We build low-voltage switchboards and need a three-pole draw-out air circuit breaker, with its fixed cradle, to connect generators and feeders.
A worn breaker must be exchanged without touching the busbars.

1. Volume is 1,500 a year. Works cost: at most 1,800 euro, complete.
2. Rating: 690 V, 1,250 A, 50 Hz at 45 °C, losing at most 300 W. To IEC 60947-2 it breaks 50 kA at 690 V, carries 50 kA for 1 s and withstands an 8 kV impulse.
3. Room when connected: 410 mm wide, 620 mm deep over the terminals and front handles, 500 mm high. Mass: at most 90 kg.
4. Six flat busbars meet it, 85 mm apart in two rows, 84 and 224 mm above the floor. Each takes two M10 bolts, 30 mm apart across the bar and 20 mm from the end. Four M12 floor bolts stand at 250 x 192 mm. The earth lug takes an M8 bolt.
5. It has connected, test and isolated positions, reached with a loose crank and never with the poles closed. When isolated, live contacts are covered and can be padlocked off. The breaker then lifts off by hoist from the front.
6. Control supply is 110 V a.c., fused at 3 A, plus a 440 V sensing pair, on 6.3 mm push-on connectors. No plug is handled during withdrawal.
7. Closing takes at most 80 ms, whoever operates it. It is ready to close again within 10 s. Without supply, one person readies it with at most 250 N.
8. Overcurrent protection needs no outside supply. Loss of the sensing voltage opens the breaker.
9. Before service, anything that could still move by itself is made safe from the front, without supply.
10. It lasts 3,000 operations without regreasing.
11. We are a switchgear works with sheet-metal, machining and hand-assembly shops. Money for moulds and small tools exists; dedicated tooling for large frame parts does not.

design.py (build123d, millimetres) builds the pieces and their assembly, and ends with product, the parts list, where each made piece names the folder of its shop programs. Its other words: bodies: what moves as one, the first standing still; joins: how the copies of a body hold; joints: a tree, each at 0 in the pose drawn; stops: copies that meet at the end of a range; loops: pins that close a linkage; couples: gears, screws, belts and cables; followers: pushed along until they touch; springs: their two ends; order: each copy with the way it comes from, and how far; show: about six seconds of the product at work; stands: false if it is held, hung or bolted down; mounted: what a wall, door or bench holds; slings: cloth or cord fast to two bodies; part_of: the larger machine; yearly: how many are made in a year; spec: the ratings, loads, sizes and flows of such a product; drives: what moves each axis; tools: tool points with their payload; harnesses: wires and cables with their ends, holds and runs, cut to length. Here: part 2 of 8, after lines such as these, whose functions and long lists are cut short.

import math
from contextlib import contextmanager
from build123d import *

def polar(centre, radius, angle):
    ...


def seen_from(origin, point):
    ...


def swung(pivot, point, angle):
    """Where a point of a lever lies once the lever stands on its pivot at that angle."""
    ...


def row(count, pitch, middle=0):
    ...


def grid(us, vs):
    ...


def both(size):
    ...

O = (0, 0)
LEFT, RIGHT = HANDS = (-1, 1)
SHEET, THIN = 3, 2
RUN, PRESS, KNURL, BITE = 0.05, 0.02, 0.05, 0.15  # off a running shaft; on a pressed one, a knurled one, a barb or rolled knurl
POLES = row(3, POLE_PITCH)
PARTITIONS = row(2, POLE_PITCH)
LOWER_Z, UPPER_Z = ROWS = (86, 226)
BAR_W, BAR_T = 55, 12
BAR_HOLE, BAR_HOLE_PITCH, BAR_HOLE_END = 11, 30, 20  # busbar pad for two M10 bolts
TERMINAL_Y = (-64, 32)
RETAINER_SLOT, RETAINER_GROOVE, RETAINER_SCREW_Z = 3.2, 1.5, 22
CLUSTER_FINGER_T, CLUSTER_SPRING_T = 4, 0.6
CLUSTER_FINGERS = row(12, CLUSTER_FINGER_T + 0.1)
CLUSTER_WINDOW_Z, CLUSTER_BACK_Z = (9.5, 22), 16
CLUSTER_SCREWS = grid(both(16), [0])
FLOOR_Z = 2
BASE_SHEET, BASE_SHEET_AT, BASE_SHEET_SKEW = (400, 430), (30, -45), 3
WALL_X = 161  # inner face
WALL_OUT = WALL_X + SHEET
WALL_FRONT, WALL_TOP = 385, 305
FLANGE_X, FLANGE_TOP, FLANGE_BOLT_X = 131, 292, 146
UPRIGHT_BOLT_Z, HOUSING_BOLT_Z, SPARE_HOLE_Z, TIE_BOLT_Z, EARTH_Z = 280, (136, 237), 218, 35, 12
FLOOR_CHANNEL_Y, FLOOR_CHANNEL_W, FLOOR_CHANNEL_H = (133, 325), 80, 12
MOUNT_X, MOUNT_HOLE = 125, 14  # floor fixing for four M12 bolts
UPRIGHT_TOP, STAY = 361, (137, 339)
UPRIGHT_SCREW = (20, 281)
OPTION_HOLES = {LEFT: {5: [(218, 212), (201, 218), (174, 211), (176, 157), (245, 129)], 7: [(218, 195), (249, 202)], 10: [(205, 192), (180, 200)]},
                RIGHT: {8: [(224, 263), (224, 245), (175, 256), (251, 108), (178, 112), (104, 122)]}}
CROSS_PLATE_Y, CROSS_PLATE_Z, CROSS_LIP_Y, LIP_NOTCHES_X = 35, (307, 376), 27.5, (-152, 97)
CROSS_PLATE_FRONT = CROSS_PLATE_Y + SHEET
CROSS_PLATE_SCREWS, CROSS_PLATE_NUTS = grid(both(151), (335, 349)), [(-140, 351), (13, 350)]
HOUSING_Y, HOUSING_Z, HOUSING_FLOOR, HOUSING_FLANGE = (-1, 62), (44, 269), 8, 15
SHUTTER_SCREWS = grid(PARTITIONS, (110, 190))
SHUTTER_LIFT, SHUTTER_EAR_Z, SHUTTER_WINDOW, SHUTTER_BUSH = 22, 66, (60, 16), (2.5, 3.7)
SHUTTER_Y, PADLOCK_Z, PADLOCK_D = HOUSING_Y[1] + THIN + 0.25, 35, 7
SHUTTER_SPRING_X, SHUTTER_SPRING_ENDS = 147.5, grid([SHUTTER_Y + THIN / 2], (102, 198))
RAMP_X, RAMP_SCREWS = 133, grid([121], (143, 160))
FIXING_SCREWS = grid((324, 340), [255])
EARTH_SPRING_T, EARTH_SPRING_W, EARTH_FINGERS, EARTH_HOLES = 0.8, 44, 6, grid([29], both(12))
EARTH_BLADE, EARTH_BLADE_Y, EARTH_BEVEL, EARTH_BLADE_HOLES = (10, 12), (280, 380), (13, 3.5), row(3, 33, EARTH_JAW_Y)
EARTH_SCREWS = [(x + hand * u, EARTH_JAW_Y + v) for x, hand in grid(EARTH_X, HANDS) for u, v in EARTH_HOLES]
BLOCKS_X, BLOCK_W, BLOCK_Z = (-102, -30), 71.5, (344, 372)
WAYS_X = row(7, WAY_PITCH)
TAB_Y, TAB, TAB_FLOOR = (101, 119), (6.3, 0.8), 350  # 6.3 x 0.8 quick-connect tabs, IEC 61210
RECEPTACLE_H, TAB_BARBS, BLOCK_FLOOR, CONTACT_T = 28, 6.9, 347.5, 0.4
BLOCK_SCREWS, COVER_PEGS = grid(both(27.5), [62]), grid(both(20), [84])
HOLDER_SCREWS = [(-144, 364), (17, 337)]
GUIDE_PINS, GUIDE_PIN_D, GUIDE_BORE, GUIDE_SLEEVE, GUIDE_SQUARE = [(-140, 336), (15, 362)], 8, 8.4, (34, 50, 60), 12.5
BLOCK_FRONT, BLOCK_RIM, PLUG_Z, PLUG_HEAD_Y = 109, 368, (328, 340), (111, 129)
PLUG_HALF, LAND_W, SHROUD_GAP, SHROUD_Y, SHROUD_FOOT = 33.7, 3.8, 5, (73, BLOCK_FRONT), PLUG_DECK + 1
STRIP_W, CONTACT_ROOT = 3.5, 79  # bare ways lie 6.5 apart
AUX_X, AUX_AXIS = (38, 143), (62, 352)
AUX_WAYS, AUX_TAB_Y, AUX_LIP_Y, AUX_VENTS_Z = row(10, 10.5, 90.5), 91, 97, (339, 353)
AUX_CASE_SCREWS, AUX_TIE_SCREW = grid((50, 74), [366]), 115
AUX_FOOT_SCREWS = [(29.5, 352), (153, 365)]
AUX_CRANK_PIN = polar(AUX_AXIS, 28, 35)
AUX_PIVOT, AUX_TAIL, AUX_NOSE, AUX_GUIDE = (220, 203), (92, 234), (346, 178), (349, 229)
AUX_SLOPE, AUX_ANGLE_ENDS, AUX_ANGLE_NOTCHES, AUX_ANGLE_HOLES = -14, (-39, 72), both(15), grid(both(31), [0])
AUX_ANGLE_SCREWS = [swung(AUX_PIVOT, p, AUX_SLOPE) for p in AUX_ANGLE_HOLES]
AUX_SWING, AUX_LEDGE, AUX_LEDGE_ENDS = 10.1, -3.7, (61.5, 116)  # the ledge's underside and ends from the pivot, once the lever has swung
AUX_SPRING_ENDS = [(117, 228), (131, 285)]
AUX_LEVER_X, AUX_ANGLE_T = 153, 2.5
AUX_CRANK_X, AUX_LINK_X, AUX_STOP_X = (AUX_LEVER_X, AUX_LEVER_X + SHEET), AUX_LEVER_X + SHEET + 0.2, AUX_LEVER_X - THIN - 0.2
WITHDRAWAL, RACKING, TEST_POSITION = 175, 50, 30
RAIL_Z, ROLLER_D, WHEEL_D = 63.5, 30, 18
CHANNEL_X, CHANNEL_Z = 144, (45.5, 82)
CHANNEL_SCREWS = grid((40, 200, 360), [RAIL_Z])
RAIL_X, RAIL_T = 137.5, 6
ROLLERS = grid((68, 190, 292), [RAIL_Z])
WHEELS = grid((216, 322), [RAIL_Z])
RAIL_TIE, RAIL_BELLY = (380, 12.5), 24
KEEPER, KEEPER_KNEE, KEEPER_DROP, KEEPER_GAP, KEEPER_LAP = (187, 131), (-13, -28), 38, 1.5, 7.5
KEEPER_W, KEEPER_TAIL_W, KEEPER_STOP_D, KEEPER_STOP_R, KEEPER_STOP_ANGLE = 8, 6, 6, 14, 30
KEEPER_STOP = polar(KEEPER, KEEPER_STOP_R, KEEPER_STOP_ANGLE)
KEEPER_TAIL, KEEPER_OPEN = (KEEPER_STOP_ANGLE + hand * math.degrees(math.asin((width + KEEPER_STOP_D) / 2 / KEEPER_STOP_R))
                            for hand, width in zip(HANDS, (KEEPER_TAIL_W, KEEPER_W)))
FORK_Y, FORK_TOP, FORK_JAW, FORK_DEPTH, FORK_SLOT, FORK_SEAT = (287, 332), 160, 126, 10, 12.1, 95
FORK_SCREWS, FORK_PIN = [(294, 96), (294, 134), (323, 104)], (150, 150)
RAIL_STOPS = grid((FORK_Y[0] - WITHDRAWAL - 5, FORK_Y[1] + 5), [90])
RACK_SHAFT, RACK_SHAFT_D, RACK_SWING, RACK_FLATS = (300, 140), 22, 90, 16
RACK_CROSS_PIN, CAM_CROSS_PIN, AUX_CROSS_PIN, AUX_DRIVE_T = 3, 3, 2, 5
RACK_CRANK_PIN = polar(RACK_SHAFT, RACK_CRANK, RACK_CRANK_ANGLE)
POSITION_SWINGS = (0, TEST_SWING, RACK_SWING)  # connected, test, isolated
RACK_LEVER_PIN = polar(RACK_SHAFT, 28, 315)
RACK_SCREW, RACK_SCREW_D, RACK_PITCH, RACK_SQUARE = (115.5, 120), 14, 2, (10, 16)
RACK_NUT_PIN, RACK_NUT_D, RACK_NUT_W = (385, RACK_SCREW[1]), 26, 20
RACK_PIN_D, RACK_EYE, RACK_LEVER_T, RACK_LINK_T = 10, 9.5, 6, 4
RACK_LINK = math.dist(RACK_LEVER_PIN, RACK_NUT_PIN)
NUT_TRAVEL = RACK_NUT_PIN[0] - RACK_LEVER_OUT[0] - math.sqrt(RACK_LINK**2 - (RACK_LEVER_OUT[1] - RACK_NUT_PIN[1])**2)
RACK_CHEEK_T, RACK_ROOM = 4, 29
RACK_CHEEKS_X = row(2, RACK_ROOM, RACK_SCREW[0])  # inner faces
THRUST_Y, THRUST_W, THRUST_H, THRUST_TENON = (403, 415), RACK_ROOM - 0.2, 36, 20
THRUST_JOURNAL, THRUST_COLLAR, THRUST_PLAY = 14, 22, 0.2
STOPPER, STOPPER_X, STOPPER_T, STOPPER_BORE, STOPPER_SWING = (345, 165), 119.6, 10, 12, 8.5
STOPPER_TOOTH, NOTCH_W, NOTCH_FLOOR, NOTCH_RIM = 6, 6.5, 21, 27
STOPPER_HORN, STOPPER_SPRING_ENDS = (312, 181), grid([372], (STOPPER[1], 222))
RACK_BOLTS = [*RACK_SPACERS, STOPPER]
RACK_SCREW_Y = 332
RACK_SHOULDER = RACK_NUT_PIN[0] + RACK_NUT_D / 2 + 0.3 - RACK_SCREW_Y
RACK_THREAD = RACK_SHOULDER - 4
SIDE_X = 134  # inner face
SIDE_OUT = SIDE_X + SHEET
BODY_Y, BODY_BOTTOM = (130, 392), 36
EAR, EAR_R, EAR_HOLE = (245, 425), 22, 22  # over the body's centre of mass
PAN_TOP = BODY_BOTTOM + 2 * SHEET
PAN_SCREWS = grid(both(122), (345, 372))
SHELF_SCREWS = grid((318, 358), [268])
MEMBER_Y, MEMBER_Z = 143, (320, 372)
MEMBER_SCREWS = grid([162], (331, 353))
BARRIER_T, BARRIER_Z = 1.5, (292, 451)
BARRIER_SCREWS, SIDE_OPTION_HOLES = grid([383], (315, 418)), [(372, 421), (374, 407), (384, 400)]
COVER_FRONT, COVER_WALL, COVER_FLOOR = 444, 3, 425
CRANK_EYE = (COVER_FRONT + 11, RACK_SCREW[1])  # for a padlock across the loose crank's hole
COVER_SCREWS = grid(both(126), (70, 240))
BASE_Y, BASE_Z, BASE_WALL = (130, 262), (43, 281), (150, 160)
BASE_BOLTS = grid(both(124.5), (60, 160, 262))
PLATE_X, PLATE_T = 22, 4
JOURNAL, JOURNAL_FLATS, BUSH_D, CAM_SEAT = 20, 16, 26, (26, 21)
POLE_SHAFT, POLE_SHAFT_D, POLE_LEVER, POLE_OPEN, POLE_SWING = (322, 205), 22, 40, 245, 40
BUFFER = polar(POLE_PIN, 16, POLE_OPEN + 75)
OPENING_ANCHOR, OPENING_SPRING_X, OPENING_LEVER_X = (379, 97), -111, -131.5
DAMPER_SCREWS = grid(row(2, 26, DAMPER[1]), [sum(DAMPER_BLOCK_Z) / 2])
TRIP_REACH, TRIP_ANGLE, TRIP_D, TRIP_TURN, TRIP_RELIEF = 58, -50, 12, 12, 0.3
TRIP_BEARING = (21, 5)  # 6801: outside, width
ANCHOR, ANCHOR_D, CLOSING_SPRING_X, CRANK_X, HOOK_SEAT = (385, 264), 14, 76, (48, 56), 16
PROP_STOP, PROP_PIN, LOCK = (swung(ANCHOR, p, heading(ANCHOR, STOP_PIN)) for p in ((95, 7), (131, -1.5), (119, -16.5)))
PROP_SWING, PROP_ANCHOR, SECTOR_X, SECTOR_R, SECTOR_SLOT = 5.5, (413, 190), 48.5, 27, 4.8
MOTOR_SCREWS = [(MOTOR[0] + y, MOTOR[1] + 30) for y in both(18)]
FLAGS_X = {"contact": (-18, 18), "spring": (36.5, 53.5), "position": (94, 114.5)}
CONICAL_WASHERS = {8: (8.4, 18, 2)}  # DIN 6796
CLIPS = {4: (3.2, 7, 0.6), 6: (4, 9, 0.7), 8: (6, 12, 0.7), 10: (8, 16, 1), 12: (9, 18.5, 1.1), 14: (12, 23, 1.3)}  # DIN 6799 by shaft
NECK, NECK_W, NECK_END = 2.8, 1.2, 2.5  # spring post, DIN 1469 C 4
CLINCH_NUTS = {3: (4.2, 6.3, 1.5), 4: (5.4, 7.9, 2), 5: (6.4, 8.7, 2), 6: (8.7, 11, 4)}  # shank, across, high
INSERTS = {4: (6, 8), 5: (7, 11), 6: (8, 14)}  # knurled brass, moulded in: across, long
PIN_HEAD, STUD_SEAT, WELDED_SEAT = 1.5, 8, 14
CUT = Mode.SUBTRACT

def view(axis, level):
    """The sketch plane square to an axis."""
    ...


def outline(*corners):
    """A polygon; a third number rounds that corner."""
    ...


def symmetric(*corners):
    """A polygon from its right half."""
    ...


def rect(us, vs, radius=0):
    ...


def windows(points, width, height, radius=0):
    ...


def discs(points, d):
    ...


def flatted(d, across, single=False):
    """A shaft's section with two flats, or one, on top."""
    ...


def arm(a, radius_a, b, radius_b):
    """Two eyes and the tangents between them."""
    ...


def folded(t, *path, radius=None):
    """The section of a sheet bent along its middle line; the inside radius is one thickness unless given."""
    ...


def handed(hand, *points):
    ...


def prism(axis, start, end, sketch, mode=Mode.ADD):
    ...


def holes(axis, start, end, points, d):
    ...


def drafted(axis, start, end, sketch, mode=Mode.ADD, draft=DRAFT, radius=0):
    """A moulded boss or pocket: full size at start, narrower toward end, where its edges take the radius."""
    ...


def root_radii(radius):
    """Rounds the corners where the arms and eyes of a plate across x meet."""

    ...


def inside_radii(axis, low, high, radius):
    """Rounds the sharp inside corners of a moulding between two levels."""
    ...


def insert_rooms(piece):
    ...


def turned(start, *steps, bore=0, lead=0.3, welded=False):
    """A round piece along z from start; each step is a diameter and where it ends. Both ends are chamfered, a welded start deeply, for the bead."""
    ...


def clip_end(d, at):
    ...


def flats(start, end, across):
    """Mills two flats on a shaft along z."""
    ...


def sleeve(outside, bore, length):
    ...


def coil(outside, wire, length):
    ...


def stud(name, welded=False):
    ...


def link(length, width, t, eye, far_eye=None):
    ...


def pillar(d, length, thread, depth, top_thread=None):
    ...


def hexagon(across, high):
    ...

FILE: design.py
def make_conical_washer(d):
    # Drawn flat, as it lies under the tightened bolt
    bore, outside, t = CONICAL_WASHERS[d]
    return coil(outside, (outside - bore) / 2, t)


def make_clip(shaft):
    bore, outside, t = CLIPS[shaft]
    with BuildPart() as part:
        with BuildSketch():
            Circle(outside / 2)
            Circle(bore / 2, mode=CUT)
            Rectangle(outside, 0.8 * bore, align=(Align.MIN, Align.CENTER), mode=CUT)
        extrude(amount=t)
    return part.part


def make_dowel(d, length):
    return sleeve(d, 0, length)


def make_spring_post(length, twin=False):
    necks = [2 * NECK_END - length] * twin + [0]
    with BuildPart() as part:
        turned(NECK_END - length, *[step for z in necks for step in ((4, z - NECK_W / 2), (NECK, z + NECK_W / 2))], (4, NECK_END))
    return part.part


def make_clinch_nut(d):
    shank, across, high = CLINCH_NUTS[d]
    with BuildPart() as part:
        turned(-0.9, (shank, 0), (across, high), bore=d, lead=0.1)
    return part.part


def make_clinch_stud(d):
    return sleeve(d, 0, 12)


def make_weld_nut():
    with BuildPart() as part:
        hexagon(14, 6.5)
        holes("z", 0, 6.5, [O], 8)
    return part.part


def make_standoff():
    return coil(4.2, 0.6, 12)


def make_insert(d):
    across, length = INSERTS[d]
    return coil(across, (across - d) / 2, length)


def make_flanged_bush():
    with BuildPart() as part:
        turned(-2, (32, 0), (BUSH_D, PLATE_T), bore=JOURNAL)
    return part.part


def make_bearing_outer_ring():
    return sleeve(22, 12.6, 7)


def make_bearing_inner_ring():
    return sleeve(12.5, 8, 7)


def make_trip_bearing_outer_ring():
    return sleeve(TRIP_BEARING[0], 15, TRIP_BEARING[1])


def make_trip_bearing_inner_ring():
    return sleeve(14.9, TRIP_D, TRIP_BEARING[1])


# ---------------------------------------------------------------- Cradle


def make_base_sheet():
    width, length = BASE_SHEET
    with BuildPart() as part:
        prism("z", 0, FLOOR_Z, rect(both(width / 2), (0, length), 1))
        holes("z", 0, FLOOR_Z, grid(both(166.5), (8, length - 8)), 6)
    return part.part


def cradle_side(hand):
    inner, outer, middle = hand * WALL_X, hand * WALL_OUT, WALL_X + SHEET / 2
    foot = FLOOR_Z + SHEET / 2
    with BuildPart() as part:
        prism("x", inner, outer, outline((6, FLOOR_Z), (9, FLOOR_Z), (9, 10), (13, 10), (13, 8), (WALL_FRONT, 8), (WALL_FRONT, 150), (375, 235),
                                         (352, WALL_TOP, 4), (60, WALL_TOP), (40, FLANGE_TOP), (6, FLANGE_TOP)))
        prism("z", FLOOR_Z, FLANGE_TOP, folded(SHEET, *handed(hand, (FLANGE_X, SHEET / 2), (middle, SHEET / 2), (middle, 8))))
        prism("y", 13, WALL_FRONT, folded(SHEET, *handed(hand, (112, foot), (middle, foot), (middle, 12))))
        holes("y", 0, SHEET, grid([hand * FLANGE_BOLT_X], (UPRIGHT_BOLT_Z, *HOUSING_BOLT_Z, TIE_BOLT_Z)), 9)
        holes("y", 0, SHEET, grid([hand * FLANGE_BOLT_X], (SPARE_HOLE_Z, EARTH_Z)), 8.4)
        holes("z", FLOOR_Z, FLOOR_Z + SHEET, grid([hand * MOUNT_X], FLOOR_CHANNEL_Y), MOUNT_HOLE)
        holes("x", inner, outer, CHANNEL_SCREWS + FORK_SCREWS + FIXING_SCREWS, 6.6)
        holes("x", inner, outer, RAIL_STOPS, 12)
        holes("x", inner, outer, SHUTTER_SPRING_ENDS[:1], 4)
        holes("x", inner, outer, [UPRIGHT_SCREW], CLINCH_NUTS[6][0])
        for d, points in OPTION_HOLES[hand].items():
            holes("x", inner, outer, points, d)
        if hand == RIGHT:
            prism("x", inner, outer, rect((297, 325), (185, 205), 1.5), CUT)
            holes("x", inner, outer, [AUX_PIVOT, AUX_GUIDE], STUD_SEAT)
            holes("x", inner, outer, AUX_SPRING_ENDS[1:], 4)
    return part.part


def make_cradle_side_left():
    return cradle_side(LEFT)


def make_cradle_side_right():
    return cradle_side(RIGHT)


def floor_channel():
    leg, top = (FLOOR_CHANNEL_W - SHEET) / 2, FLOOR_CHANNEL_H - SHEET / 2
    prism("x", *both(WALL_X - 4), folded(SHEET, (-leg, 0), (-leg, top), (leg, top), (leg, 0)))
    holes("z", 0, FLOOR_CHANNEL_H, grid(both(MOUNT_X), [0]), MOUNT_HOLE)


def make_floor_channel():
    with BuildPart() as part:
        floor_channel()
    return part.part


def make_front_floor_channel():
    with BuildPart() as part:
        floor_channel()
        holes("z", 0, FLOOR_CHANNEL_H, [(x, y - FLOOR_CHANNEL_Y[1]) for x, y in EARTH_SCREWS], 5)
    return part.part


def make_rear_tie():
    with BuildPart() as part:
        prism("x", *both(WALL_X - 4), folded(SHEET, (1.5 * SHEET, HOUSING_Z[0] - 0.5), (1.5 * SHEET, 22), (24, 22)))
        holes("y", SHEET, 2 * SHEET, grid(both(FLANGE_BOLT_X), [TIE_BOLT_Z]), 9)
    return part.part


def upright(hand):
    web, rear, front, foot = WALL_X - SHEET / 2, 1.5 * SHEET, CROSS_PLATE_Y - SHEET / 2, 270
    with BuildPart() as part:
        prism("z", foot, UPRIGHT_TOP, folded(SHEET, *handed(hand, (153, rear), (web, rear), (web, front), (146.5, front))))
        prism("y", SHEET, 2 * SHEET, outline(*handed(hand, (154, foot), (133, foot), (133, 283), (123, 298), (123, 328), (125, 330), (125, 354),
                                                     (129, 359), (149, 359), (152, UPRIGHT_TOP), (154, UPRIGHT_TOP))))
        holes("y", SHEET, 2 * SHEET, [(hand * FLANGE_BOLT_X, UPRIGHT_BOLT_Z)], 9)
        holes("y", SHEET, 2 * SHEET, handed(hand, STAY), 10)
        holes("y", CROSS_PLATE_Y - SHEET, CROSS_PLATE_Y, CROSS_PLATE_SCREWS, 5)
        holes("x", hand * (WALL_X - SHEET), hand * WALL_X, [UPRIGHT_SCREW], 6.6)
    return part.part


def make_upright_left():
    return upright(LEFT)


def make_upright_right():
    return upright(RIGHT)


def make_stay_pad():
    with BuildPart() as part:
        prism("y", *both(THIN / 2), outline((-12, -11), (13, -11, 10), (13, 19), (-8, 19), (-12, 15)))
        holes("y", *both(THIN / 2), [O], 10)
    return part.part


def make_cross_plate():
    bottom, top = CROSS_PLATE_Z
    faces, middle = (CROSS_PLATE_Y, CROSS_PLATE_FRONT), CROSS_PLATE_Y + SHEET / 2
    with BuildPart() as part:
        prism("x", *both(159.5), folded(SHEET, (middle, bottom), (middle, top - SHEET / 2), (CROSS_LIP_Y, top - SHEET / 2), radius=2))
        prism("z", top - SHEET, top, windows(grid(LIP_NOTCHES_X, [CROSS_LIP_Y]), 9, 2.4), CUT)
        prism("y", *faces, rect((-125, -1), (343, 359), 1), CUT)
        prism("y", *faces, rect((40, 130), (339, 362), 1), CUT)
        holes("y", *faces, CROSS_PLATE_SCREWS, 5.5)
        holes("y", *faces, HOLDER_SCREWS + AUX_FOOT_SCREWS, CLINCH_NUTS[4][0])
        holes("y", *faces, GUIDE_PINS, 10)
        holes("y", *faces, CROSS_PLATE_NUTS, CLINCH_NUTS[4][0])
    return part.part


def make_guide_bush():
    with BuildPart() as part:
        turned(-SHEET, (10 + KNURL, 0), (12.5, 1.5), bore=GUIDE_BORE)
    return part.part


def make_rail_channel():
    low, high, web = CHANNEL_Z[0] + SHEET / 2, CHANNEL_Z[1] - SHEET / 2, WALL_X - CHANNEL_X - SHEET / 2
    middle = CHANNEL_SCREWS[1][0]
    with BuildPart() as part:
        prism("y", *both(WALL_FRONT - middle), folded(SHEET, (0, low), (web, low), (web, high), (0, high)))
        holes("x", web - SHEET, web + SHEET, [(y - middle, z) for y, z in CHANNEL_SCREWS], 6)
    return part.part


def fork(hand):
    """The racking crank's pin drops into its slot; the low front jaw lets the pin pass once it is raised."""
    face, cheek, wall = hand * CHANNEL_X, hand * (CHANNEL_X + FORK_DEPTH), hand * WALL_X
    y = RACK_CRANK_PIN[0]
    with BuildPart() as part:
        prism("x", face, wall, rect(FORK_Y, (CHANNEL_Z[1], FORK_TOP)))
        prism("x", face, cheek, arm((y, FORK_SEAT), FORK_SLOT / 2, (y, FORK_TOP), FORK_SLOT / 2), CUT)
        prism("x", face, cheek, rect((y, FORK_Y[1]), (FORK_JAW, FORK_TOP)), CUT)
        holes("x", face, wall, FORK_SCREWS, 6)
        if hand == RIGHT:
            holes("y", FORK_Y[0], FORK_Y[0] + 9, [FORK_PIN], 6)
    return part.part


def make_fork_left():
    return fork(LEFT)


def make_fork_right():
    return fork(RIGHT)


def make_fixing_bracket():
    middle = sum(z for _, z in FIXING_SCREWS) / 2
    with BuildPart() as part:
        prism("z", *both(14), folded(SHEET, (SHEET / 2, 315), (SHEET / 2, 352), (20, 352)))
        holes("x", 0, SHEET, [(y, z - middle) for y, z in FIXING_SCREWS], CLINCH_NUTS[6][0])
        holes("y", 350, 355, [(13, 0)], 6.6)
    return part.part


def make_earth_spring():
    # A pair grips each earth blade from the isolated position inward; the 24 fingers press with 17 N each, and their 125 mm2 carry 30 kA for 70 ms
    t, seat, slit, screw = EARTH_SPRING_T, FLOOR_Z + SHEET + FLOOR_CHANNEL_H, 1, EARTH_HOLES[0][0]
    crown, level = (EARTH_BLADE[0] + t) / 2, PAN_TOP - SHEET - EARTH_BLADE[1] / 2
    with BuildPart() as part:
        prism("y", *both(EARTH_SPRING_W / 2), folded(t, (screw + 5.5, seat + t / 2), (crown + 4, seat + t / 2), (crown, level - 3), (crown, level), (crown + 2, level + 4), radius=2.5))
        prism("z", seat, PAN_TOP, windows(grid([0], row(EARTH_FINGERS - 1, (EARTH_SPRING_W + slit) / EARTH_FINGERS)), 2 * (screw - 6), slit), CUT)
        holes("z", seat, seat + t, EARTH_HOLES, 5.5)
    return part.part


def make_earth_blade():
    (width, height), (tip, heel), (run, drop) = EARTH_BLADE, EARTH_BLADE_Y, EARTH_BEVEL
    with BuildPart() as part:
        prism("z", -height, 0, symmetric((width / 2 - drop, tip), (width / 2, tip + run), (width / 2, heel)))
        holes("z", -height, 0, grid([0], EARTH_BLADE_HOLES), 5.5)
    return part.part


def make_terminal_housing():
    rear, front = HOUSING_Y
    bottom, top = HOUSING_Z
    side, hood_end = FLANGE_X - 0.3, front + 15
    with BuildPart() as part:
        for end, low in ((front, bottom), (rear, bottom), (hood_end, top - 6.5)):
            drafted("y", SHEET, end, symmetric((side, low), (side, top - 3.5), (side - 6, top)))
        drafted("y", SHEET, HOUSING_FLANGE, rect(both(WALL_X - 4), (bottom + 6, top - 7), 4))
        drafted("y", hood_end, rear, windows(grid(PARTITIONS, [top]), 5.5, 8, 1.5), CUT)  # creepage grooves
        for x, (mouth, back, sense) in grid(POLES, ((top - 3.5, 179, 1), (bottom + 0.5, 129, -1))):  # a collar round three sides of each terminal
            collar = [(36.25, back + 4 * sense, 3), (36.25, mouth), (39.75, mouth), (39.75, back, 6.5)]
            drafted("y", rear, rear - 9, Pos(x, 0) * symmetric(*collar))
        drafted("y", rear, rear - 8, windows([(x + u, 154) for x, u in grid(PARTITIONS, both(4.5))], 3, 62, 1))
        drafted("y", rear, rear - 5, windows(grid(POLES, [150]), 76, 4))
        drafted("y", rear, rear - 8.5, windows(grid(PARTITIONS, [157]), 8, 4))
        drafted("y", front, HOUSING_FLOOR, windows(grid(POLES, ROWS), 73, 70, 4), CUT)
        drafted("y", front, HOUSING_FLOOR, windows(grid(POLES, [sum(ROWS) / 2]), 73, 58, 4), CUT)
        drafted("y", HOUSING_FLOOR, rear, windows(grid(POLES, ROWS), BAR_W + 0.5, BAR_T + 0.5), CUT)
        holes("y", rear, HOUSING_FLOOR, [(x, z + side) for x, z in grid(POLES, ROWS) for side in both(RETAINER_SCREW_Z)], 4.5)
        holes("y", SHEET, HOUSING_FLANGE, grid(both(FLANGE_BOLT_X), HOUSING_BOLT_Z), 9)
        insert_rooms("Terminal housing")
    return part.part


def make_terminal():
    with BuildPart() as part:
        prism("z", *both(BAR_T / 2), rect(both(BAR_W / 2), TERMINAL_Y))
        holes("z", *both(BAR_T / 2), grid(row(2, BAR_HOLE_PITCH), [TERMINAL_Y[0] + BAR_HOLE_END]), BAR_HOLE)
        prism("x", *both(BAR_W / 2), windows(grid([HOUSING_Y[0] - SHEET / 2], both(BAR_T / 2)), RETAINER_SLOT, 2 * RETAINER_GROOVE), CUT)
        holes("y", TERMINAL_Y[1] - 10, TERMINAL_Y[1], CLUSTER_SCREWS, 4)
    return part.part


def make_terminal_retainer():
    with BuildPart() as part:
        prism("y", -SHEET, 0, symmetric((30, BAR_T / 2 - RETAINER_GROOVE, 1.5), (30, 23, 2), (20, 33, 2)))
        holes("y", -SHEET, 0, [(0, RETAINER_SCREW_Z)], 5.4)
    return part.part


def make_cluster_plate():
    # Non-magnetic, since it rings the current
    low, high = CLUSTER_WINDOW_Z
    with BuildPart() as part:
        prism("y", 0, SHEET, windows([O], 60, 54, 3))
        prism("y", 0, SHEET, windows(grid([0], both((low + high) / 2)), 2 * CLUSTER_FINGERS[-1] + CLUSTER_FINGER_T + 0.2, high - low), CUT)
        holes("y", 0, SHEET, CLUSTER_SCREWS, 4.5)
    return part.part


def make_cluster_finger():
    # One pad lies on the terminal, one on the blade; the notch rides on the cluster plate and lets it follow a blade that is 2.2 off
    pad, notch, back, plate = BAR_T / 2, CLUSTER_WINDOW_Z[0] + 0.9, CLUSTER_BACK_Z, TERMINAL_Y[1]
    with BuildPart() as part:
        prism("x", *both(CLUSTER_FINGER_T / 2), outline(
            (13, 9), (16, pad), (23, pad), (25, 8), (plate - 0.1, 8), (plate - 0.1, notch), (plate + SHEET + 0.1, notch), (plate + SHEET + 0.1, 8),
            (45, 8), (48, pad), (53, pad, 3), (59, 11), (59, back + 1.5), (55, back + 1.5), (53.5, back), (17, back), (15.5, back + 1.5), (13, back + 1.5)))
    return part.part


def make_cluster_spring():
    # A comb with a pair of tines for each finger
    t = CLUSTER_SPRING_T
    foot, crown = CLUSTER_BACK_Z + t / 2, CLUSTER_WINDOW_Z[1] - t / 2
    gaps = [(a + b) / 2 for a, b in zip(CLUSTER_FINGERS, CLUSTER_FINGERS[1:])]
    with BuildPart() as part:
        prism("x", *both(CLUSTER_FINGERS[-1] + 1.5), folded(t, (17.2, foot), (20, foot), (30, crown), (37, crown), (50, foot), (53.3, foot), radius=2.5))
        prism("z", 0, 30, windows(grid(gaps, (20, 48)), 1, 16), CUT)
    return part.part


def make_contact_guard():
    with BuildPart() as part:
        prism("y", 0, THIN, symmetric((10, PADLOCK_Z - 8, 4), (10, 48, 3), (126, 48, 3), (126, 261, 3)))
        holes("y", 0, THIN, [(0, PADLOCK_Z)], PADLOCK_D)
        prism("y", 0, THIN, windows(grid(POLES, ROWS), *SHUTTER_WINDOW, 2.5), CUT)
        holes("y", 0, THIN, SHUTTER_SCREWS, 4.5)
    return part.part


def make_shutter():
    # Two springs draw it across the guard's windows when the ramps leave its ears; a padlock then passes through its eye and the guard's
    eye, horn, seat = PADLOCK_Z + SHUTTER_LIFT, SHUTTER_SPRING_X, SHUTTER_SPRING_ENDS[1][1] + 2
    with BuildPart() as part:
        prism("y", 0, THIN, symmetric((10, eye - 8, 4), (10, SHUTTER_EAR_Z, 3), (RAMP_X + SHEET, SHUTTER_EAR_Z), (RAMP_X + SHEET, 84, 3), (124, 84, 3), (124, seat - 16, 3),
                                      (horn - 5, seat - 4, 3), (horn + 4, seat - 4), (horn + 4, seat + 1.5), (horn - 4, seat + 1.5, 3), (124, seat + 8, 3), (124, 262, 3)))
        holes("y", 0, THIN, grid(both(horn), [seat + 2.5]), 5)
        holes("y", 0, THIN, [(0, eye)], PADLOCK_D)
        prism("y", 0, THIN, windows(grid(POLES, ROWS), *SHUTTER_WINDOW, 2.5), CUT)
        for x, z in SHUTTER_SCREWS:
            prism("y", 0, THIN, arm((x, z - 0.3), 3.2, (x, z + SHUTTER_LIFT - 0.2), 3.2), CUT)
    return part.part


def make_shutter_bush():
    with BuildPart() as part:
        turned(0, *zip((6, 12), SHUTTER_BUSH), bore=4.2)
    return part.part


def make_block_holder():
    rear, top = CROSS_PLATE_FRONT, BLOCK_Z[1]
    with BuildPart() as part:
        prism("x", -156, 25, folded(THIN, (rear + THIN / 2, 330), (rear + THIN / 2, top + THIN / 2), (77, top + THIN / 2)))
        prism("y", rear, rear + THIN, rect((-160, -133), (325, 357), 2), CUT)
        prism("y", rear, rear + THIN, windows(grid((-95, -34), [350]), 36, 14, 2), CUT)
        holes("y", rear, rear + THIN, HOLDER_SCREWS, 4.5)
        holes("y", rear, rear + THIN, GUIDE_PINS[1:], 10)
        holes("z", top, top + THIN, [(x + u, y) for x in BLOCKS_X for u, y in BLOCK_SCREWS], 5.5)
        holes("z", top, top + THIN, grid(row(3, 81, sum(BLOCKS_X) / 2), [61]), 3)
    return part.part


def tab_pockets(y, span):
    """A row of pockets for receptacles, each with the slot that its tab is pressed through."""
    drafted("z", BLOCK_RIM, BLOCK_FLOOR, windows(grid(WAYS_X, [sum(span) / 2]), 8.4, span[1] - span[0], 0.8), CUT, radius=0.4)
    prism("z", BLOCK_Z[0], BLOCK_FLOOR, windows(grid(WAYS_X, [y]), TAB_BARBS - BITE, TAB[1] - PRESS), CUT)


def make_control_block():
    bottom, top = BLOCK_Z
    with BuildPart() as part:
        drafted("z", bottom, top, rect(both(BLOCK_W / 2), (42, 90)))
        drafted("z", bottom, BLOCK_RIM, rect(both(BLOCK_W / 2), (80, BLOCK_FRONT)))
        inside_radii("z", BLOCK_RIM, BLOCK_RIM, 0.8)
        sides = [-PLUG_HALF, *[side for x in WAYS_X for side in row(2, SHROUD_GAP, x)], PLUG_HALF]
        for span in zip(sides[::2], sides[1::2]):  # ribs shroud each contact from a finger while the body is away, IP2X
            drafted("z", bottom, SHROUD_FOOT, rect(span, SHROUD_Y, 0.4))
        for hand in HANDS:  # the outer ribs are thick down to the guide pin
            drafted("z", bottom, PLUG_Z[1], rect((hand * (PLUG_HALF - 0.6), hand * BLOCK_W / 2), (SHROUD_Y[0] + 1, SHROUD_Y[1] - 1), 0.4))
        tab_pockets(TAB_Y[0], (91.5, 107))
        drafted("z", SHROUD_FOOT, bottom + 1, windows(grid(WAYS_X, [TAB_Y[0]]), 7.8, 3.4, 0.8), CUT, radius=0.4)
        for span in ((-33.5, -12), (-10, 10), (12, 33.5)):
            drafted("z", bottom, top - 3, rect(span, (44.5, SHROUD_Y[0] - 0.5), 1.5), CUT, radius=0.8)
        for span in ((-33.5, -22.3), (-17.7, -1), (1, 17.7), (22.3, 33.5)):  # cored from above, under holder and cover
            drafted("z", top, BLOCK_FLOOR, rect(span, (SHROUD_Y[0] + 1.5, 88), 1.5), CUT, radius=0.8)
        x, y = BLOCK_SCREWS[1]
        for hand in HANDS:
            drafted("z", top - 3, top - 13, arm((hand * x, y), 5.5, (hand * 33, y), 1.5))
        insert_rooms("Control block")
        holes("z", top - 3, top, COVER_PEGS, 3)
    return part.part


def make_block_cover():
    with BuildPart() as part:
        drafted("z", 0, THIN, rect(both(75), (77.5, 90), 1))
        prism("z", -3, 0, discs([(x + u, y) for x in row(2, BLOCKS_X[1] - BLOCKS_X[0]) for u, y in COVER_PEGS], 2.5))
    return part.part


def make_row_barrier():
    # Stands between the cradle's row of tabs and the body's, clear above the blocks' gates
    half = (BLOCKS_X[1] - BLOCKS_X[0] + BLOCK_W) / 2
    with BuildPart() as part:
        prism("y", 0, 1.5, symmetric((half + 2, 3), (half + 2, 31, 1), (half - 4, 31), (half - 7, 28)))
    return part.part


def tab(y, foot, *toe):
    """The barbs on its shank bite into the floor of its pocket."""
    width, t = TAB
    half, crest, tip = width / 2, TAB_BARBS / 2, TAB_FLOOR + 8
    with BuildPart() as part:
        prism("x", *both(STRIP_W / 2), folded(t, (y, TAB_FLOOR), (y, foot + t / 2), *[(u, foot + t / 2 + v) for u, v in toe]))
        prism("y", *row(2, t, y), symmetric((crest, BLOCK_FLOOR - 1.8), (crest, BLOCK_FLOOR), (half, BLOCK_FLOOR + 1.5), (half, tip - 1), (half - 1, tip)))
        holes("y", *row(2, t, y), [(0, tip - 4)], 1.7)
    return part.part


def make_control_tab():
    return tab(TAB_Y[0], BLOCK_Z[0] - TAB[1], (CONTACT_ROOT, 0))


def make_control_contact():
    # It lies on its strip in the connected and test positions, and is 9 clear of it when isolated
    t = CONTACT_T
    root, bow = BLOCK_Z[0] - TAB[1] - t / 2, PLUG_Z[1] + TAB[1] + t / 2
    with BuildPart() as part:
        prism("x", *both(STRIP_W / 2), folded(t, (CONTACT_ROOT, root), (CONTACT_ROOT + 3.5, root), (97, bow), (100, bow), (103, bow + 1.2), radius=1.5))
    return part.part


def make_receptacle():
    with BuildPart() as part:
        prism("z", 0, 21, windows([O], 7.4, 4.4, 1.2))
        prism("z", 21, RECEPTACLE_H, windows([O], 6.4, 5.4, 2.4))
        prism("z", 0, 9, windows([O], TAB[0], TAB[1] - 2 * PRESS), CUT)
    return part.part


def make_site_terminal():
    # The sleeved end of one of the switchboard's wires
    with BuildPart() as part:
        turned(0, (7.4, 24), (5, 31), lead=0.6)
        holes("z", 29, 31, [O], 2.6)
        prism("z", 0, 9, windows([O], TAB[0], TAB[1] - 2 * PRESS), CUT)
    return part.part


def make_aux_switch():
    left, right = AUX_X
    with BuildPart() as part:
        prism("x", left, right, outline((41, 330), (98, 330), (98, TAB_FLOOR), (84, TAB_FLOOR), (84, 374), (41, 374, 7)))
        for x in AUX_WAYS[:-1]:
            prism("x", x + 4.6, x + 5.9, rect((84, 98), (TAB_FLOOR, 368)))
            prism("x", x + 5.1, x + 5.4, rect((41, 84), (373.6, 374)), CUT)
        prism("x", left, right, rect((41, 41.6), (345.5, 346.5)), CUT)
        prism("y", 41, 42.5, windows(grid(AUX_WAYS, AUX_VENTS_Z), 5, 1.2), CUT)
        prism("z", TAB_FLOOR, TAB_FLOOR + 8, windows(grid(AUX_WAYS, [AUX_TAB_Y]), *TAB))
        holes("x", left, right, AUX_CASE_SCREWS, 4.3)
        holes("x", left + 10, right, [AUX_AXIS], 8)
    return part.part


def make_aux_switch_shaft():
    seat, end = AUX_CRANK_X
    with BuildPart() as part:
        turned(AUX_X[0] + 10, (8 - RUN, end))
        flats(seat, end, 6 - 2 * RUN)
        holes("z", end - 8, end, [O], 4)
    return part.part

def aux_bracket(hand):
    face, foot = AUX_X[hand > 0], AUX_FOOT_SCREWS[hand > 0]
    web, seat = face + hand * THIN / 2, CROSS_PLATE_FRONT + THIN / 2
    with BuildPart() as part:
        prism("x", face, face + hand * THIN, outline((42, 330), (88, 330, 3), (88, 374) if hand == RIGHT else (88, 374, 3), (42, 374)))
        if hand == RIGHT:  # a lip keeps the leads off the crank
            prism("z", TAB_FLOOR + 1, 374, folded(THIN, (web, 88), (web, AUX_LIP_Y), (web - 9, AUX_LIP_Y)))
        prism("z", foot[1] - 7, foot[1] + 5, folded(THIN, (foot[0] + hand * 4.2, seat), (web, seat), (web, 46)))
        holes("y", CROSS_PLATE_FRONT, CROSS_PLATE_FRONT + THIN, [foot], 4.5)
        holes("x", face, face + hand * THIN, AUX_CASE_SCREWS, 4.5 if hand == RIGHT else 4)
        holes("x", face, face + hand * THIN, [AUX_AXIS], 9)
    return part.part


def make_aux_bracket_left():
    return aux_bracket(LEFT)


def make_aux_bracket_right():
    return aux_bracket(RIGHT)


def crank(shaft, pin, hub, eye, t, seat, pin_d, cross_pin=None):
    """A flat lever about its shaft, as it stands."""
    with BuildPart() as part:
        prism("x", 0, t, arm(O, hub, seen_from(shaft, pin), eye))
        prism("x", 0, t, seat, CUT)
        holes("x", 0, t, [seen_from(shaft, pin)], pin_d)
        if cross_pin:
            holes("y", *both(2 * hub), [(t / 2, 0)], cross_pin)
    return part.part


def make_aux_switch_crank():
    return crank(AUX_AXIS, AUX_CRANK_PIN, 9, 7, SHEET, flatted(8, 6), 6)


def make_aux_link():
    return link(math.dist(AUX_TAIL, AUX_CRANK_PIN), 13, THIN, 6)


def make_aux_lever():
    # The ledge lies level once the pole shaft's pin has lifted it, so the stroke is the same in the connected and test positions
    (rear, front), ledge, root = AUX_LEDGE_ENDS, AUX_LEDGE + SHEET / 2, AUX_LEDGE - SHEET - 1
    tail, nose, bend, heel = (seen_from(AUX_PIVOT, p) for p in (AUX_TAIL, AUX_NOSE, (283, 175), (333, 170)))
    with BuildPart() as part:
        prism("x", 0, SHEET, arm(O, 9, tail, 7))
        prism("x", 0, SHEET, arm(O, 9, bend, 10))
        prism("x", 0, SHEET, arm(bend, 10, heel, 7))
        prism("x", 0, SHEET, arm(heel, 7, nose, 7))
        prism("x", 0, SHEET, Rot(0, 0, -AUX_SWING) * rect((rear - SHEET, front + SHEET), (root, 0)), CUT)
        extrude(Rot(-AUX_SWING, 0, 0) * view("y", front).location * folded(SHEET, (-8.5, ledge), (SHEET / 2, ledge), (SHEET / 2, root - SHEET)), front - rear)
        holes("x", 0, SHEET, [O, tail, nose], 6)
        holes("x", 0, SHEET, [seen_from(AUX_PIVOT, p) for p in (*AUX_ANGLE_SCREWS, AUX_SPRING_ENDS[0])], 4)
    return part.part


def make_aux_lever_angle():
    # Its flange reaches over the lever to the wall
    t, (heel, toe) = AUX_ANGLE_T, AUX_ANGLE_ENDS
    ledge, reach, foot, tab_y = 12.5, WALL_X - 1 - AUX_LEVER_X + t, -10, 59
    with BuildPart() as part:
        prism("x", 0, t, outline((heel, 8), (heel, -7, 6), (0, foot), (tab_y - 7, foot), (tab_y - 7, 5), (toe, 5), (toe, 8)))
        prism("y", heel, toe, folded(t, (reach, ledge), (t / 2, ledge), (t / 2, 6), radius=2))
        prism("z", foot, 2, folded(t, (t / 2, tab_y - 9), (t / 2, tab_y), (-6.5, tab_y), radius=2))
        holes("x", 0, t, [O], 6.2)
        holes("x", 0, t, AUX_ANGLE_HOLES, 4.5)
        holes("x", 0, t, grid(both(21.5), [-1]), 3)
        holes("z", *row(2, t, ledge), grid([reach], AUX_ANGLE_NOTCHES), 4)
    return part.part


def make_aux_stop_link():
    # The lever's pin rests at the end of the slot when the body is away
    length = math.dist(AUX_NOSE, AUX_GUIDE)
    with BuildPart() as part:
        prism("x", 0, THIN, arm(O, 6.5, (length, 0), 6.5))
        holes("x", 0, THIN, [O], 6)
        prism("x", 0, THIN, arm((10, 0), 3.1, (length, 0), 3.1), CUT)
    return part.part


# ---------------------------------------------------------------- Rails and racking drive


def make_slide_rail():
    # Racked out, the body's wheels stand under the two notches and its keeper under the horn; with the keepers thrown back it lifts straight off
    low, high, nose, half = RAIL_Z - 19, RAIL_Z + 16.5, RAIL_TIE[1] - 6.5, WHEEL_D / 2 + 0.1
    catch = KEEPER[1] - KEEPER_DROP + KEEPER_GAP
    with BuildPart() as part:
        prism("x", 0, RAIL_T, outline((52, low, 4), (120, low, 4), (150, RAIL_BELLY, 4), (364, RAIL_BELLY, 4), (371, nose, 4), (390, nose, 4), (390, high, 4), (52, high, 4)))
        prism("x", 0, RAIL_T, Pos(KEEPER[0] + RACKING, 0) * outline((-55, high), (-43, high + 4.5), (5, high + 4.5, 2), (5, catch, 2), (-KEEPER_LAP, catch), (-KEEPER_LAP, catch + 2),
                                                                  (4, catch + 16, 3), (12, catch + 16, 3), (15, high)))
        for y, z in RAIL_STOPS:
            prism("x", 0, RAIL_T, arm((y, high - 5), 9, (y, z), 8))
        for y, z in WHEELS:
            prism("x", 0, RAIL_T, arm((y, z + 0.1), half, (y + RACKING, z + 0.1), half), CUT)
            prism("x", 0, RAIL_T, Pos(y + RACKING, 0) * outline((-half - 1, z + 0.1), (half, z + 0.1), (half, high - 4), (half + 3, high),
                                                                (-half - 4, high), (-half - 1, high - 4)), CUT)
        holes("x", 0, RAIL_T, ROLLERS, 10)
        holes("x", 0, RAIL_T, RAIL_STOPS, 6)
        holes("x", 0, RAIL_T, [RAIL_TIE], 6.6)
    return part.part


def make_rail_keeper():
    # Its weight keeps its toe under the rail's horn, so that the drawn-out body cannot tip forward; thrown over the top, it rests on the same pin
    shank, half = KEEPER_KNEE[0], KEEPER_W / 2
    with BuildPart() as part:
        prism("x", 0, PLATE_T, discs([O], 15))
        prism("x", 0, PLATE_T, arm(O, half, KEEPER_KNEE, half))
        prism("x", 0, PLATE_T, arm(O, KEEPER_TAIL_W / 2, polar(O, KEEPER_STOP_R, KEEPER_TAIL), KEEPER_TAIL_W / 2))
        prism("x", 0, PLATE_T, outline((shank - half, KEEPER_KNEE[1]), (shank - half, -KEEPER_DROP - 7, 5), (-4, -KEEPER_DROP - 7, 3), (1, -KEEPER_DROP - 1.5), (1, -KEEPER_DROP),
                                       (shank + half, -KEEPER_DROP, 1), (shank + half, KEEPER_KNEE[1])))
        holes("x", 0, PLATE_T, [O], 6.1)
    return part.part


def make_keeper_stud():
    return stud("Keeper stud")


def make_rail_tie():
    return pillar(12, 2 * RAIL_X, 6, 14)


def make_rail_roller():
    return sleeve(ROLLER_D, 12, 10)


def make_roller_stud():
    with BuildPart() as part:
        turned(-RAIL_T, (10 + BITE, 0), (12 - RUN, 10.6), (16, 12.2))
    return part.part


def make_body_wheel():
    return sleeve(WHEEL_D, 12, RAIL_T + 0.4)


def make_wheel_stud():
    with BuildPart() as part:
        turned(-SHEET, (10, 0), *clip_end(12, RAIL_T + 0.8), welded=True)
    return part.part


def make_racking_shaft():
    end, neck = RAIL_X + RAIL_T, row(2, 18, OPENING_SPRING_X)  # clears the opening spring
    with BuildPart() as part:
        turned(-end, (RACK_SHAFT_D - RUN, neck[0]), (18, neck[1]), (RACK_SHAFT_D - RUN, end))
        for hand in HANDS:
            prism("z", hand * RAIL_X, hand * end, discs([O], 2 * RACK_SHAFT_D) - windows([O], RACK_FLATS, RACK_FLATS), CUT)
        holes("x", *both(RACK_FLATS), grid([0], both(end - RAIL_T / 2)), RACK_CROSS_PIN)
    return part.part


def make_racking_crank():
    return crank(RACK_SHAFT, RACK_CRANK_PIN, 17, 11, RAIL_T, windows([O], RACK_FLATS + PRESS, RACK_FLATS + PRESS, 0.5), 10, RACK_CROSS_PIN)


def make_racking_crank_pin():
    with BuildPart() as part:
        turned(-RAIL_T, (10, 0), (12, 10), lead=0.5, welded=True)
    return part.part


def make_racking_lever():
    # Its rim has a square notch for the position stopper in each of the three positions
    pin = seen_from(RACK_SHAFT, RACK_LEVER_PIN)
    with BuildPart() as part:
        prism("x", *both(RACK_LEVER_T / 2), arm(O, NOTCH_RIM, pin, RACK_EYE))
        for swing in POSITION_SWINGS:
            prism("x", *both(RACK_LEVER_T / 2), Rot(0, 0, swing) * rect(both(NOTCH_W / 2), (NOTCH_FLOOR, 2 * NOTCH_RIM), 0.5), CUT)
        holes("x", *both(RACK_LEVER_T / 2), [O], RACK_SHAFT_D)
        holes("x", *both(RACK_LEVER_T / 2), [pin], RACK_PIN_D)
    return part.part


def make_racking_link():
    # The pair holds the body in against a short circuit: 7.4 kN of thrust gives 7.9 kN in each
    eyes = grid((0, RACK_LINK), [0])
    with BuildPart() as part:
        prism("x", *both(RACK_LINK_T / 2), rect((0, RACK_LINK), both(6.5)))
        prism("x", *both(RACK_LINK_T / 2), discs(eyes, 2 * RACK_EYE))
        root_radii(6)
        holes("x", *both(RACK_LINK_T / 2), eyes, RACK_PIN_D)
    return part.part


def make_racking_pin():
    return sleeve(RACK_PIN_D - RUN, 0, RACK_ROOM - 0.6)  # shut in by the cheeks


def racking_cheek(bolt_hole):
    """Leads the screw's thrust back into the racking shaft; its slot guides and stops the nut's trunnion, and its tongue takes a padlock."""
    faces, (y, z), half = both(RACK_CHEEK_T / 2), RACK_NUT_PIN, RACK_PIN_D / 2 + 0.1
    with BuildPart() as part:
        prism("x", *faces, outline((274, 112, 4), (290, 100, 4), (345, 90, 4), (381, 90, 4), (391, 100, 4), (423, 100, 4), (423, 140, 4), (375, 146, 8), (355, 175, 6),
                                   (335, 175, 6), (320, 161, 4), (292, 161, 3), (292, 135), (274, 135)))
        prism("x", *faces, arm((THRUST_Y[1], z), 8, CRANK_EYE, 8))
        prism("x", *faces, arm(RACK_SHAFT, RACK_SHAFT_D / 2 + 0.1, polar(RACK_SHAFT, 40, 180), RACK_SHAFT_D / 2 + 0.1), CUT)
        prism("x", *faces, arm((y, z), half, (y - NUT_TRAVEL, z), half), CUT)
        prism("x", *faces, rect((THRUST_Y[0] - THRUST_PLAY, THRUST_Y[1]), row(2, THRUST_TENON + 0.2, z)), CUT)
        holes("x", *faces, RACK_BOLTS, bolt_hole)
        holes("x", *faces, [CRANK_EYE], PADLOCK_D)
    return part.part


def make_inner_racking_cheek():
    return racking_cheek(6)


def make_outer_racking_cheek():
    return racking_cheek(6.6)


def make_thrust_block():
    # One half of the bronze bearing between the screw's collars; the cheeks' windows hold the pair together
    with BuildPart() as part:
        prism("y", *THRUST_Y, rect(both(THRUST_W / 2), (0, THRUST_H / 2)))
        prism("y", *THRUST_Y, rect(both(RACK_ROOM / 2 + RACK_CHEEK_T - 0.2), (0, THRUST_TENON / 2)))
        holes("y", *THRUST_Y, [O], THRUST_JOURNAL)
    return part.part


def make_cheek_spacer():
    return sleeve(12, 6.4, RACK_ROOM)


def make_stopper_pivot():
    with BuildPart() as part:
        turned(0, (16, STOPPER_X - 0.2 - RACK_CHEEKS_X[0]), (STOPPER_BORE - RUN, RACK_ROOM), bore=6.4)
    return part.part


def make_racking_screw():
    # Toward the operator: thread, a solid collar for each way of the thrust, and the 10 mm square for the loose crank
    square, reach = RACK_SQUARE
    rear, front = (y + hand * THRUST_PLAY - RACK_SCREW_Y for y, hand in zip(THRUST_Y, HANDS))
    neck = front + 6
    with BuildPart() as part:
        turned(0, (RACK_SCREW_D, RACK_THREAD), (11, RACK_SHOULDER), (THRUST_COLLAR, rear), (THRUST_JOURNAL - 2 * RUN, front), (THRUST_COLLAR, neck), (13, neck + reach), lead=1)
        prism("z", neck, neck + reach, discs([O], 16) - windows([O], square, square), CUT)
    return part.part


def make_racking_nut():
    # A barrel with a trunnion for each link; the longer one moves the position flag
    left, right = (x - RACK_SCREW[0] - 0.2 for x in (FLAGS_X["position"][0], SIDE_X))
    with BuildPart() as part:
        turned(left, (RACK_PIN_D - RUN, -RACK_NUT_W / 2), (RACK_NUT_D, RACK_NUT_W / 2), (RACK_PIN_D - RUN, right))
        holes("y", *both(RACK_NUT_D), [O], RACK_SCREW_D)
    return part.part


def make_position_stopper():
    # Its tooth drops into the racking lever at each position and stops the crank, until a thumb presses its front end down
    (y, floor), horn = seen_from(STOPPER, polar(RACK_SHAFT, NOTCH_FLOOR, 90)), seen_from(STOPPER, STOPPER_HORN)
    (rear, front), thumb = row(2, STOPPER_TOOTH, y), COVER_FRONT + 14 - STOPPER[0]
    with BuildPart() as part:
        prism("x", 0, STOPPER_T, outline((rear, floor, 1), (front, floor, 1), (front, 3, 0.5), (-28, 3, 4), (-8, -11, 6), (8, -11, 6), (20, -5, 6), (thumb, -5, 3), (thumb, 5, 3),
                                         (20, 5, 6), (8, 11, 6), (rear, 11, 3)))
        prism("x", 0, STOPPER_T, arm((horn[0], 8.5), 5, horn, 3))
        holes("x", 0, STOPPER_T, [O], STOPPER_BORE)
        holes("x", 0, STOPPER_T, [seen_from(STOPPER, STOPPER_SPRING_ENDS[0])], 4)
    return part.part


def shaft_cam(t, radius, *corners):
    """A plate on the pole shaft whose lobe ends in an arc about the shaft; its corners are radii and angles."""
    with BuildPart() as part:
        prism("x", 0, t, discs([O], 2 * radius) & outline(*[polar(O, *corner) for corner in corners]))
        prism("x", 0, t, discs([O], 32))
        holes("x", 0, t, [O], POLE_SHAFT_D)
    return part.part


def make_racking_interlock():
    # Covers the position stopper's horn unless the poles are fully open
    rim = math.dist(POLE_SHAFT, STOPPER_HORN) - 3.4
    return shaft_cam(6, rim, (15, 247), (rim + 0.5, 269), (2 * rim, 285), (rim + 0.5, 300), (15, 330))


def make_position_sector():
    # Its rim bars the closing prop's pin, which finds a slot only in the connected, test and isolated positions
    rest, home = (seen_from(RACK_SHAFT, swung(ANCHOR, seen_from(ANCHOR, PROP_PIN), -swing)) for swing in (0, PROP_SWING))
    with BuildPart() as part:
        prism("x", 0, SHEET, discs([O], 2 * SECTOR_R) & outline(*[polar(O, radius, angle) for radius, angle in ((13, -80), (60, 5), (60, 70), (60, 125), (13, 205))]))
        prism("x", 0, SHEET, discs([O], 32))
        holes("x", 0, SHEET, [O], RACK_SHAFT_D)
        for swing in POSITION_SWINGS:
            prism("x", 0, SHEET, arm(swung(O, rest, swing), SECTOR_SLOT / 2, swung(O, home, swing), SECTOR_SLOT / 2), CUT)
        fillet([e for e in part.edges().filter_by(Axis.X) if math.hypot(e.center().Y, e.center().Z) > SECTOR_R - 0.1], 0.3)
    return part.part


def shutter_ramp(hand):
    # Lies along the slide rail, and lifts the shutter by its ear before the blades arrive; its point lies 7 under the shut ear
    low, web, foot, (toe, heel) = SHUTTER_EAR_Z - SHUTTER_LIFT, RAMP_X + SHEET / 2, BODY_BOTTOM - SHEET / 2, (92, BODY_Y[0] - 2 * SHEET)
    with BuildPart() as part:
        prism("x", *row(2, SHEET, hand * web), outline((8.5, low - 8.5, 1), (26, low - 8.5, 3), (40, low), (heel, low), (heel, SHUTTER_EAR_Z, 3), (43, SHUTTER_EAR_Z, 3)))
        prism("y", toe, heel, folded(SHEET, *handed(hand, (114, foot), (web, foot), (web, low + 5))))
        prism("z", *row(2, SHEET, foot), outline(*handed(hand, (114, heel), (128, heel), (128, 167, 3), (114, 167, 3))))
        holes("z", *row(2, SHEET, foot), handed(hand, *RAMP_SCREWS), 4)
    return part.part


def make_shutter_ramp_left():
    return shutter_ramp(LEFT)


def make_shutter_ramp_right():
    return shutter_ramp(RIGHT)


# ---------------------------------------------------------------- Body frame and covers


def body_side(hand):
    inner, outer, middle = hand * SIDE_X, hand * SIDE_OUT, SIDE_X + SHEET / 2
    rear, front = BODY_Y
    foot, low, top, edge = BODY_BOTTOM + SHEET / 2, BODY_BOTTOM + 2 * SHEET, BARRIER_Z[1] - BARRIER_T, front - BARRIER_T
    with BuildPart() as part:
        prism("x", inner, outer, outline(
            (rear + SHEET, low), (front - 2 * SHEET, low), (front - 2 * SHEET, BARRIER_Z[0]), (edge, BARRIER_Z[0]), (edge, top, 2), (346, top, 14),
            (340, 420, 3), (EAR[0] + 39, 418, 4), polar(EAR, EAR_R, 50), polar(EAR, EAR_R, 130), (EAR[0] - 39, 418, 4), (151, 418, 4), (151, 374), (MEMBER_Y, 345), (rear + SHEET, 300)))
        prism("x", inner, outer, discs([EAR], 2 * EAR_R))
        holes("x", inner, outer, [EAR], EAR_HOLE)
        prism("x", inner, outer, windows(grid((221, 268), [388]), 14, 14, 1.5), CUT)
        holes("x", inner, outer, [(242, 400)], 4)
        prism("z", low + SHEET, BASE_Z[1], folded(SHEET, *handed(hand, (119, rear - SHEET / 2), (middle, rear - SHEET / 2), (middle, rear + 8))))
        prism("y", rear + SHEET, front - 2 * SHEET, folded(SHEET, *handed(hand, (112, foot), (middle, foot), (middle, low + 4))))
        for span in ((low + SHEET, 94), (180, 254)):
            prism("z", *span, folded(SHEET, *handed(hand, (119, front - SHEET / 2), (middle, front - SHEET / 2), (middle, front - 10))))
        holes("y", rear - SHEET, rear, BASE_BOLTS, 6.6)
        holes("y", front - SHEET, front, COVER_SCREWS, 4)
        holes("z", BODY_BOTTOM, BODY_BOTTOM + SHEET, PAN_SCREWS, 5.5)
        holes("z", BODY_BOTTOM, BODY_BOTTOM + SHEET, handed(hand, *RAMP_SCREWS), 4.5)
        holes("x", inner, outer, [POLE_SHAFT], BUSH_D)
        holes("x", inner, outer, [RACK_SHAFT], RACK_SHAFT_D)
        holes("x", inner, outer, WHEELS, 10)
        holes("x", inner, outer, [KEEPER], STUD_SEAT)
        holes("x", inner, outer, [KEEPER_STOP], KEEPER_STOP_D)
        holes("x", inner, outer, [ANCHOR], 6.6)
        holes("x", inner, outer, SHELF_SCREWS + MEMBER_SCREWS, 5.5)
        holes("x", inner, outer, BARRIER_SCREWS, 4)
        if hand == RIGHT:
            holes("x", inner, outer, RACK_BOLTS, 6.6)
            holes("x", inner, outer, STOPPER_SPRING_ENDS[1:], 4)
        else:
            prism("x", inner, outer, rect((rear, 152), (321, 348), 2), CUT)  # clears the plug rail
            holes("x", inner, outer, SIDE_OPTION_HOLES, 3.5)
            holes("x", inner, outer, MOTOR_SCREWS, 5)
            holes("x", inner, outer, DAMPER_SCREWS, 6.6)
            holes("x", inner, outer, [OPENING_ANCHOR, BUFFER], 8)
    return part.part


def make_body_side_left():
    return body_side(LEFT)
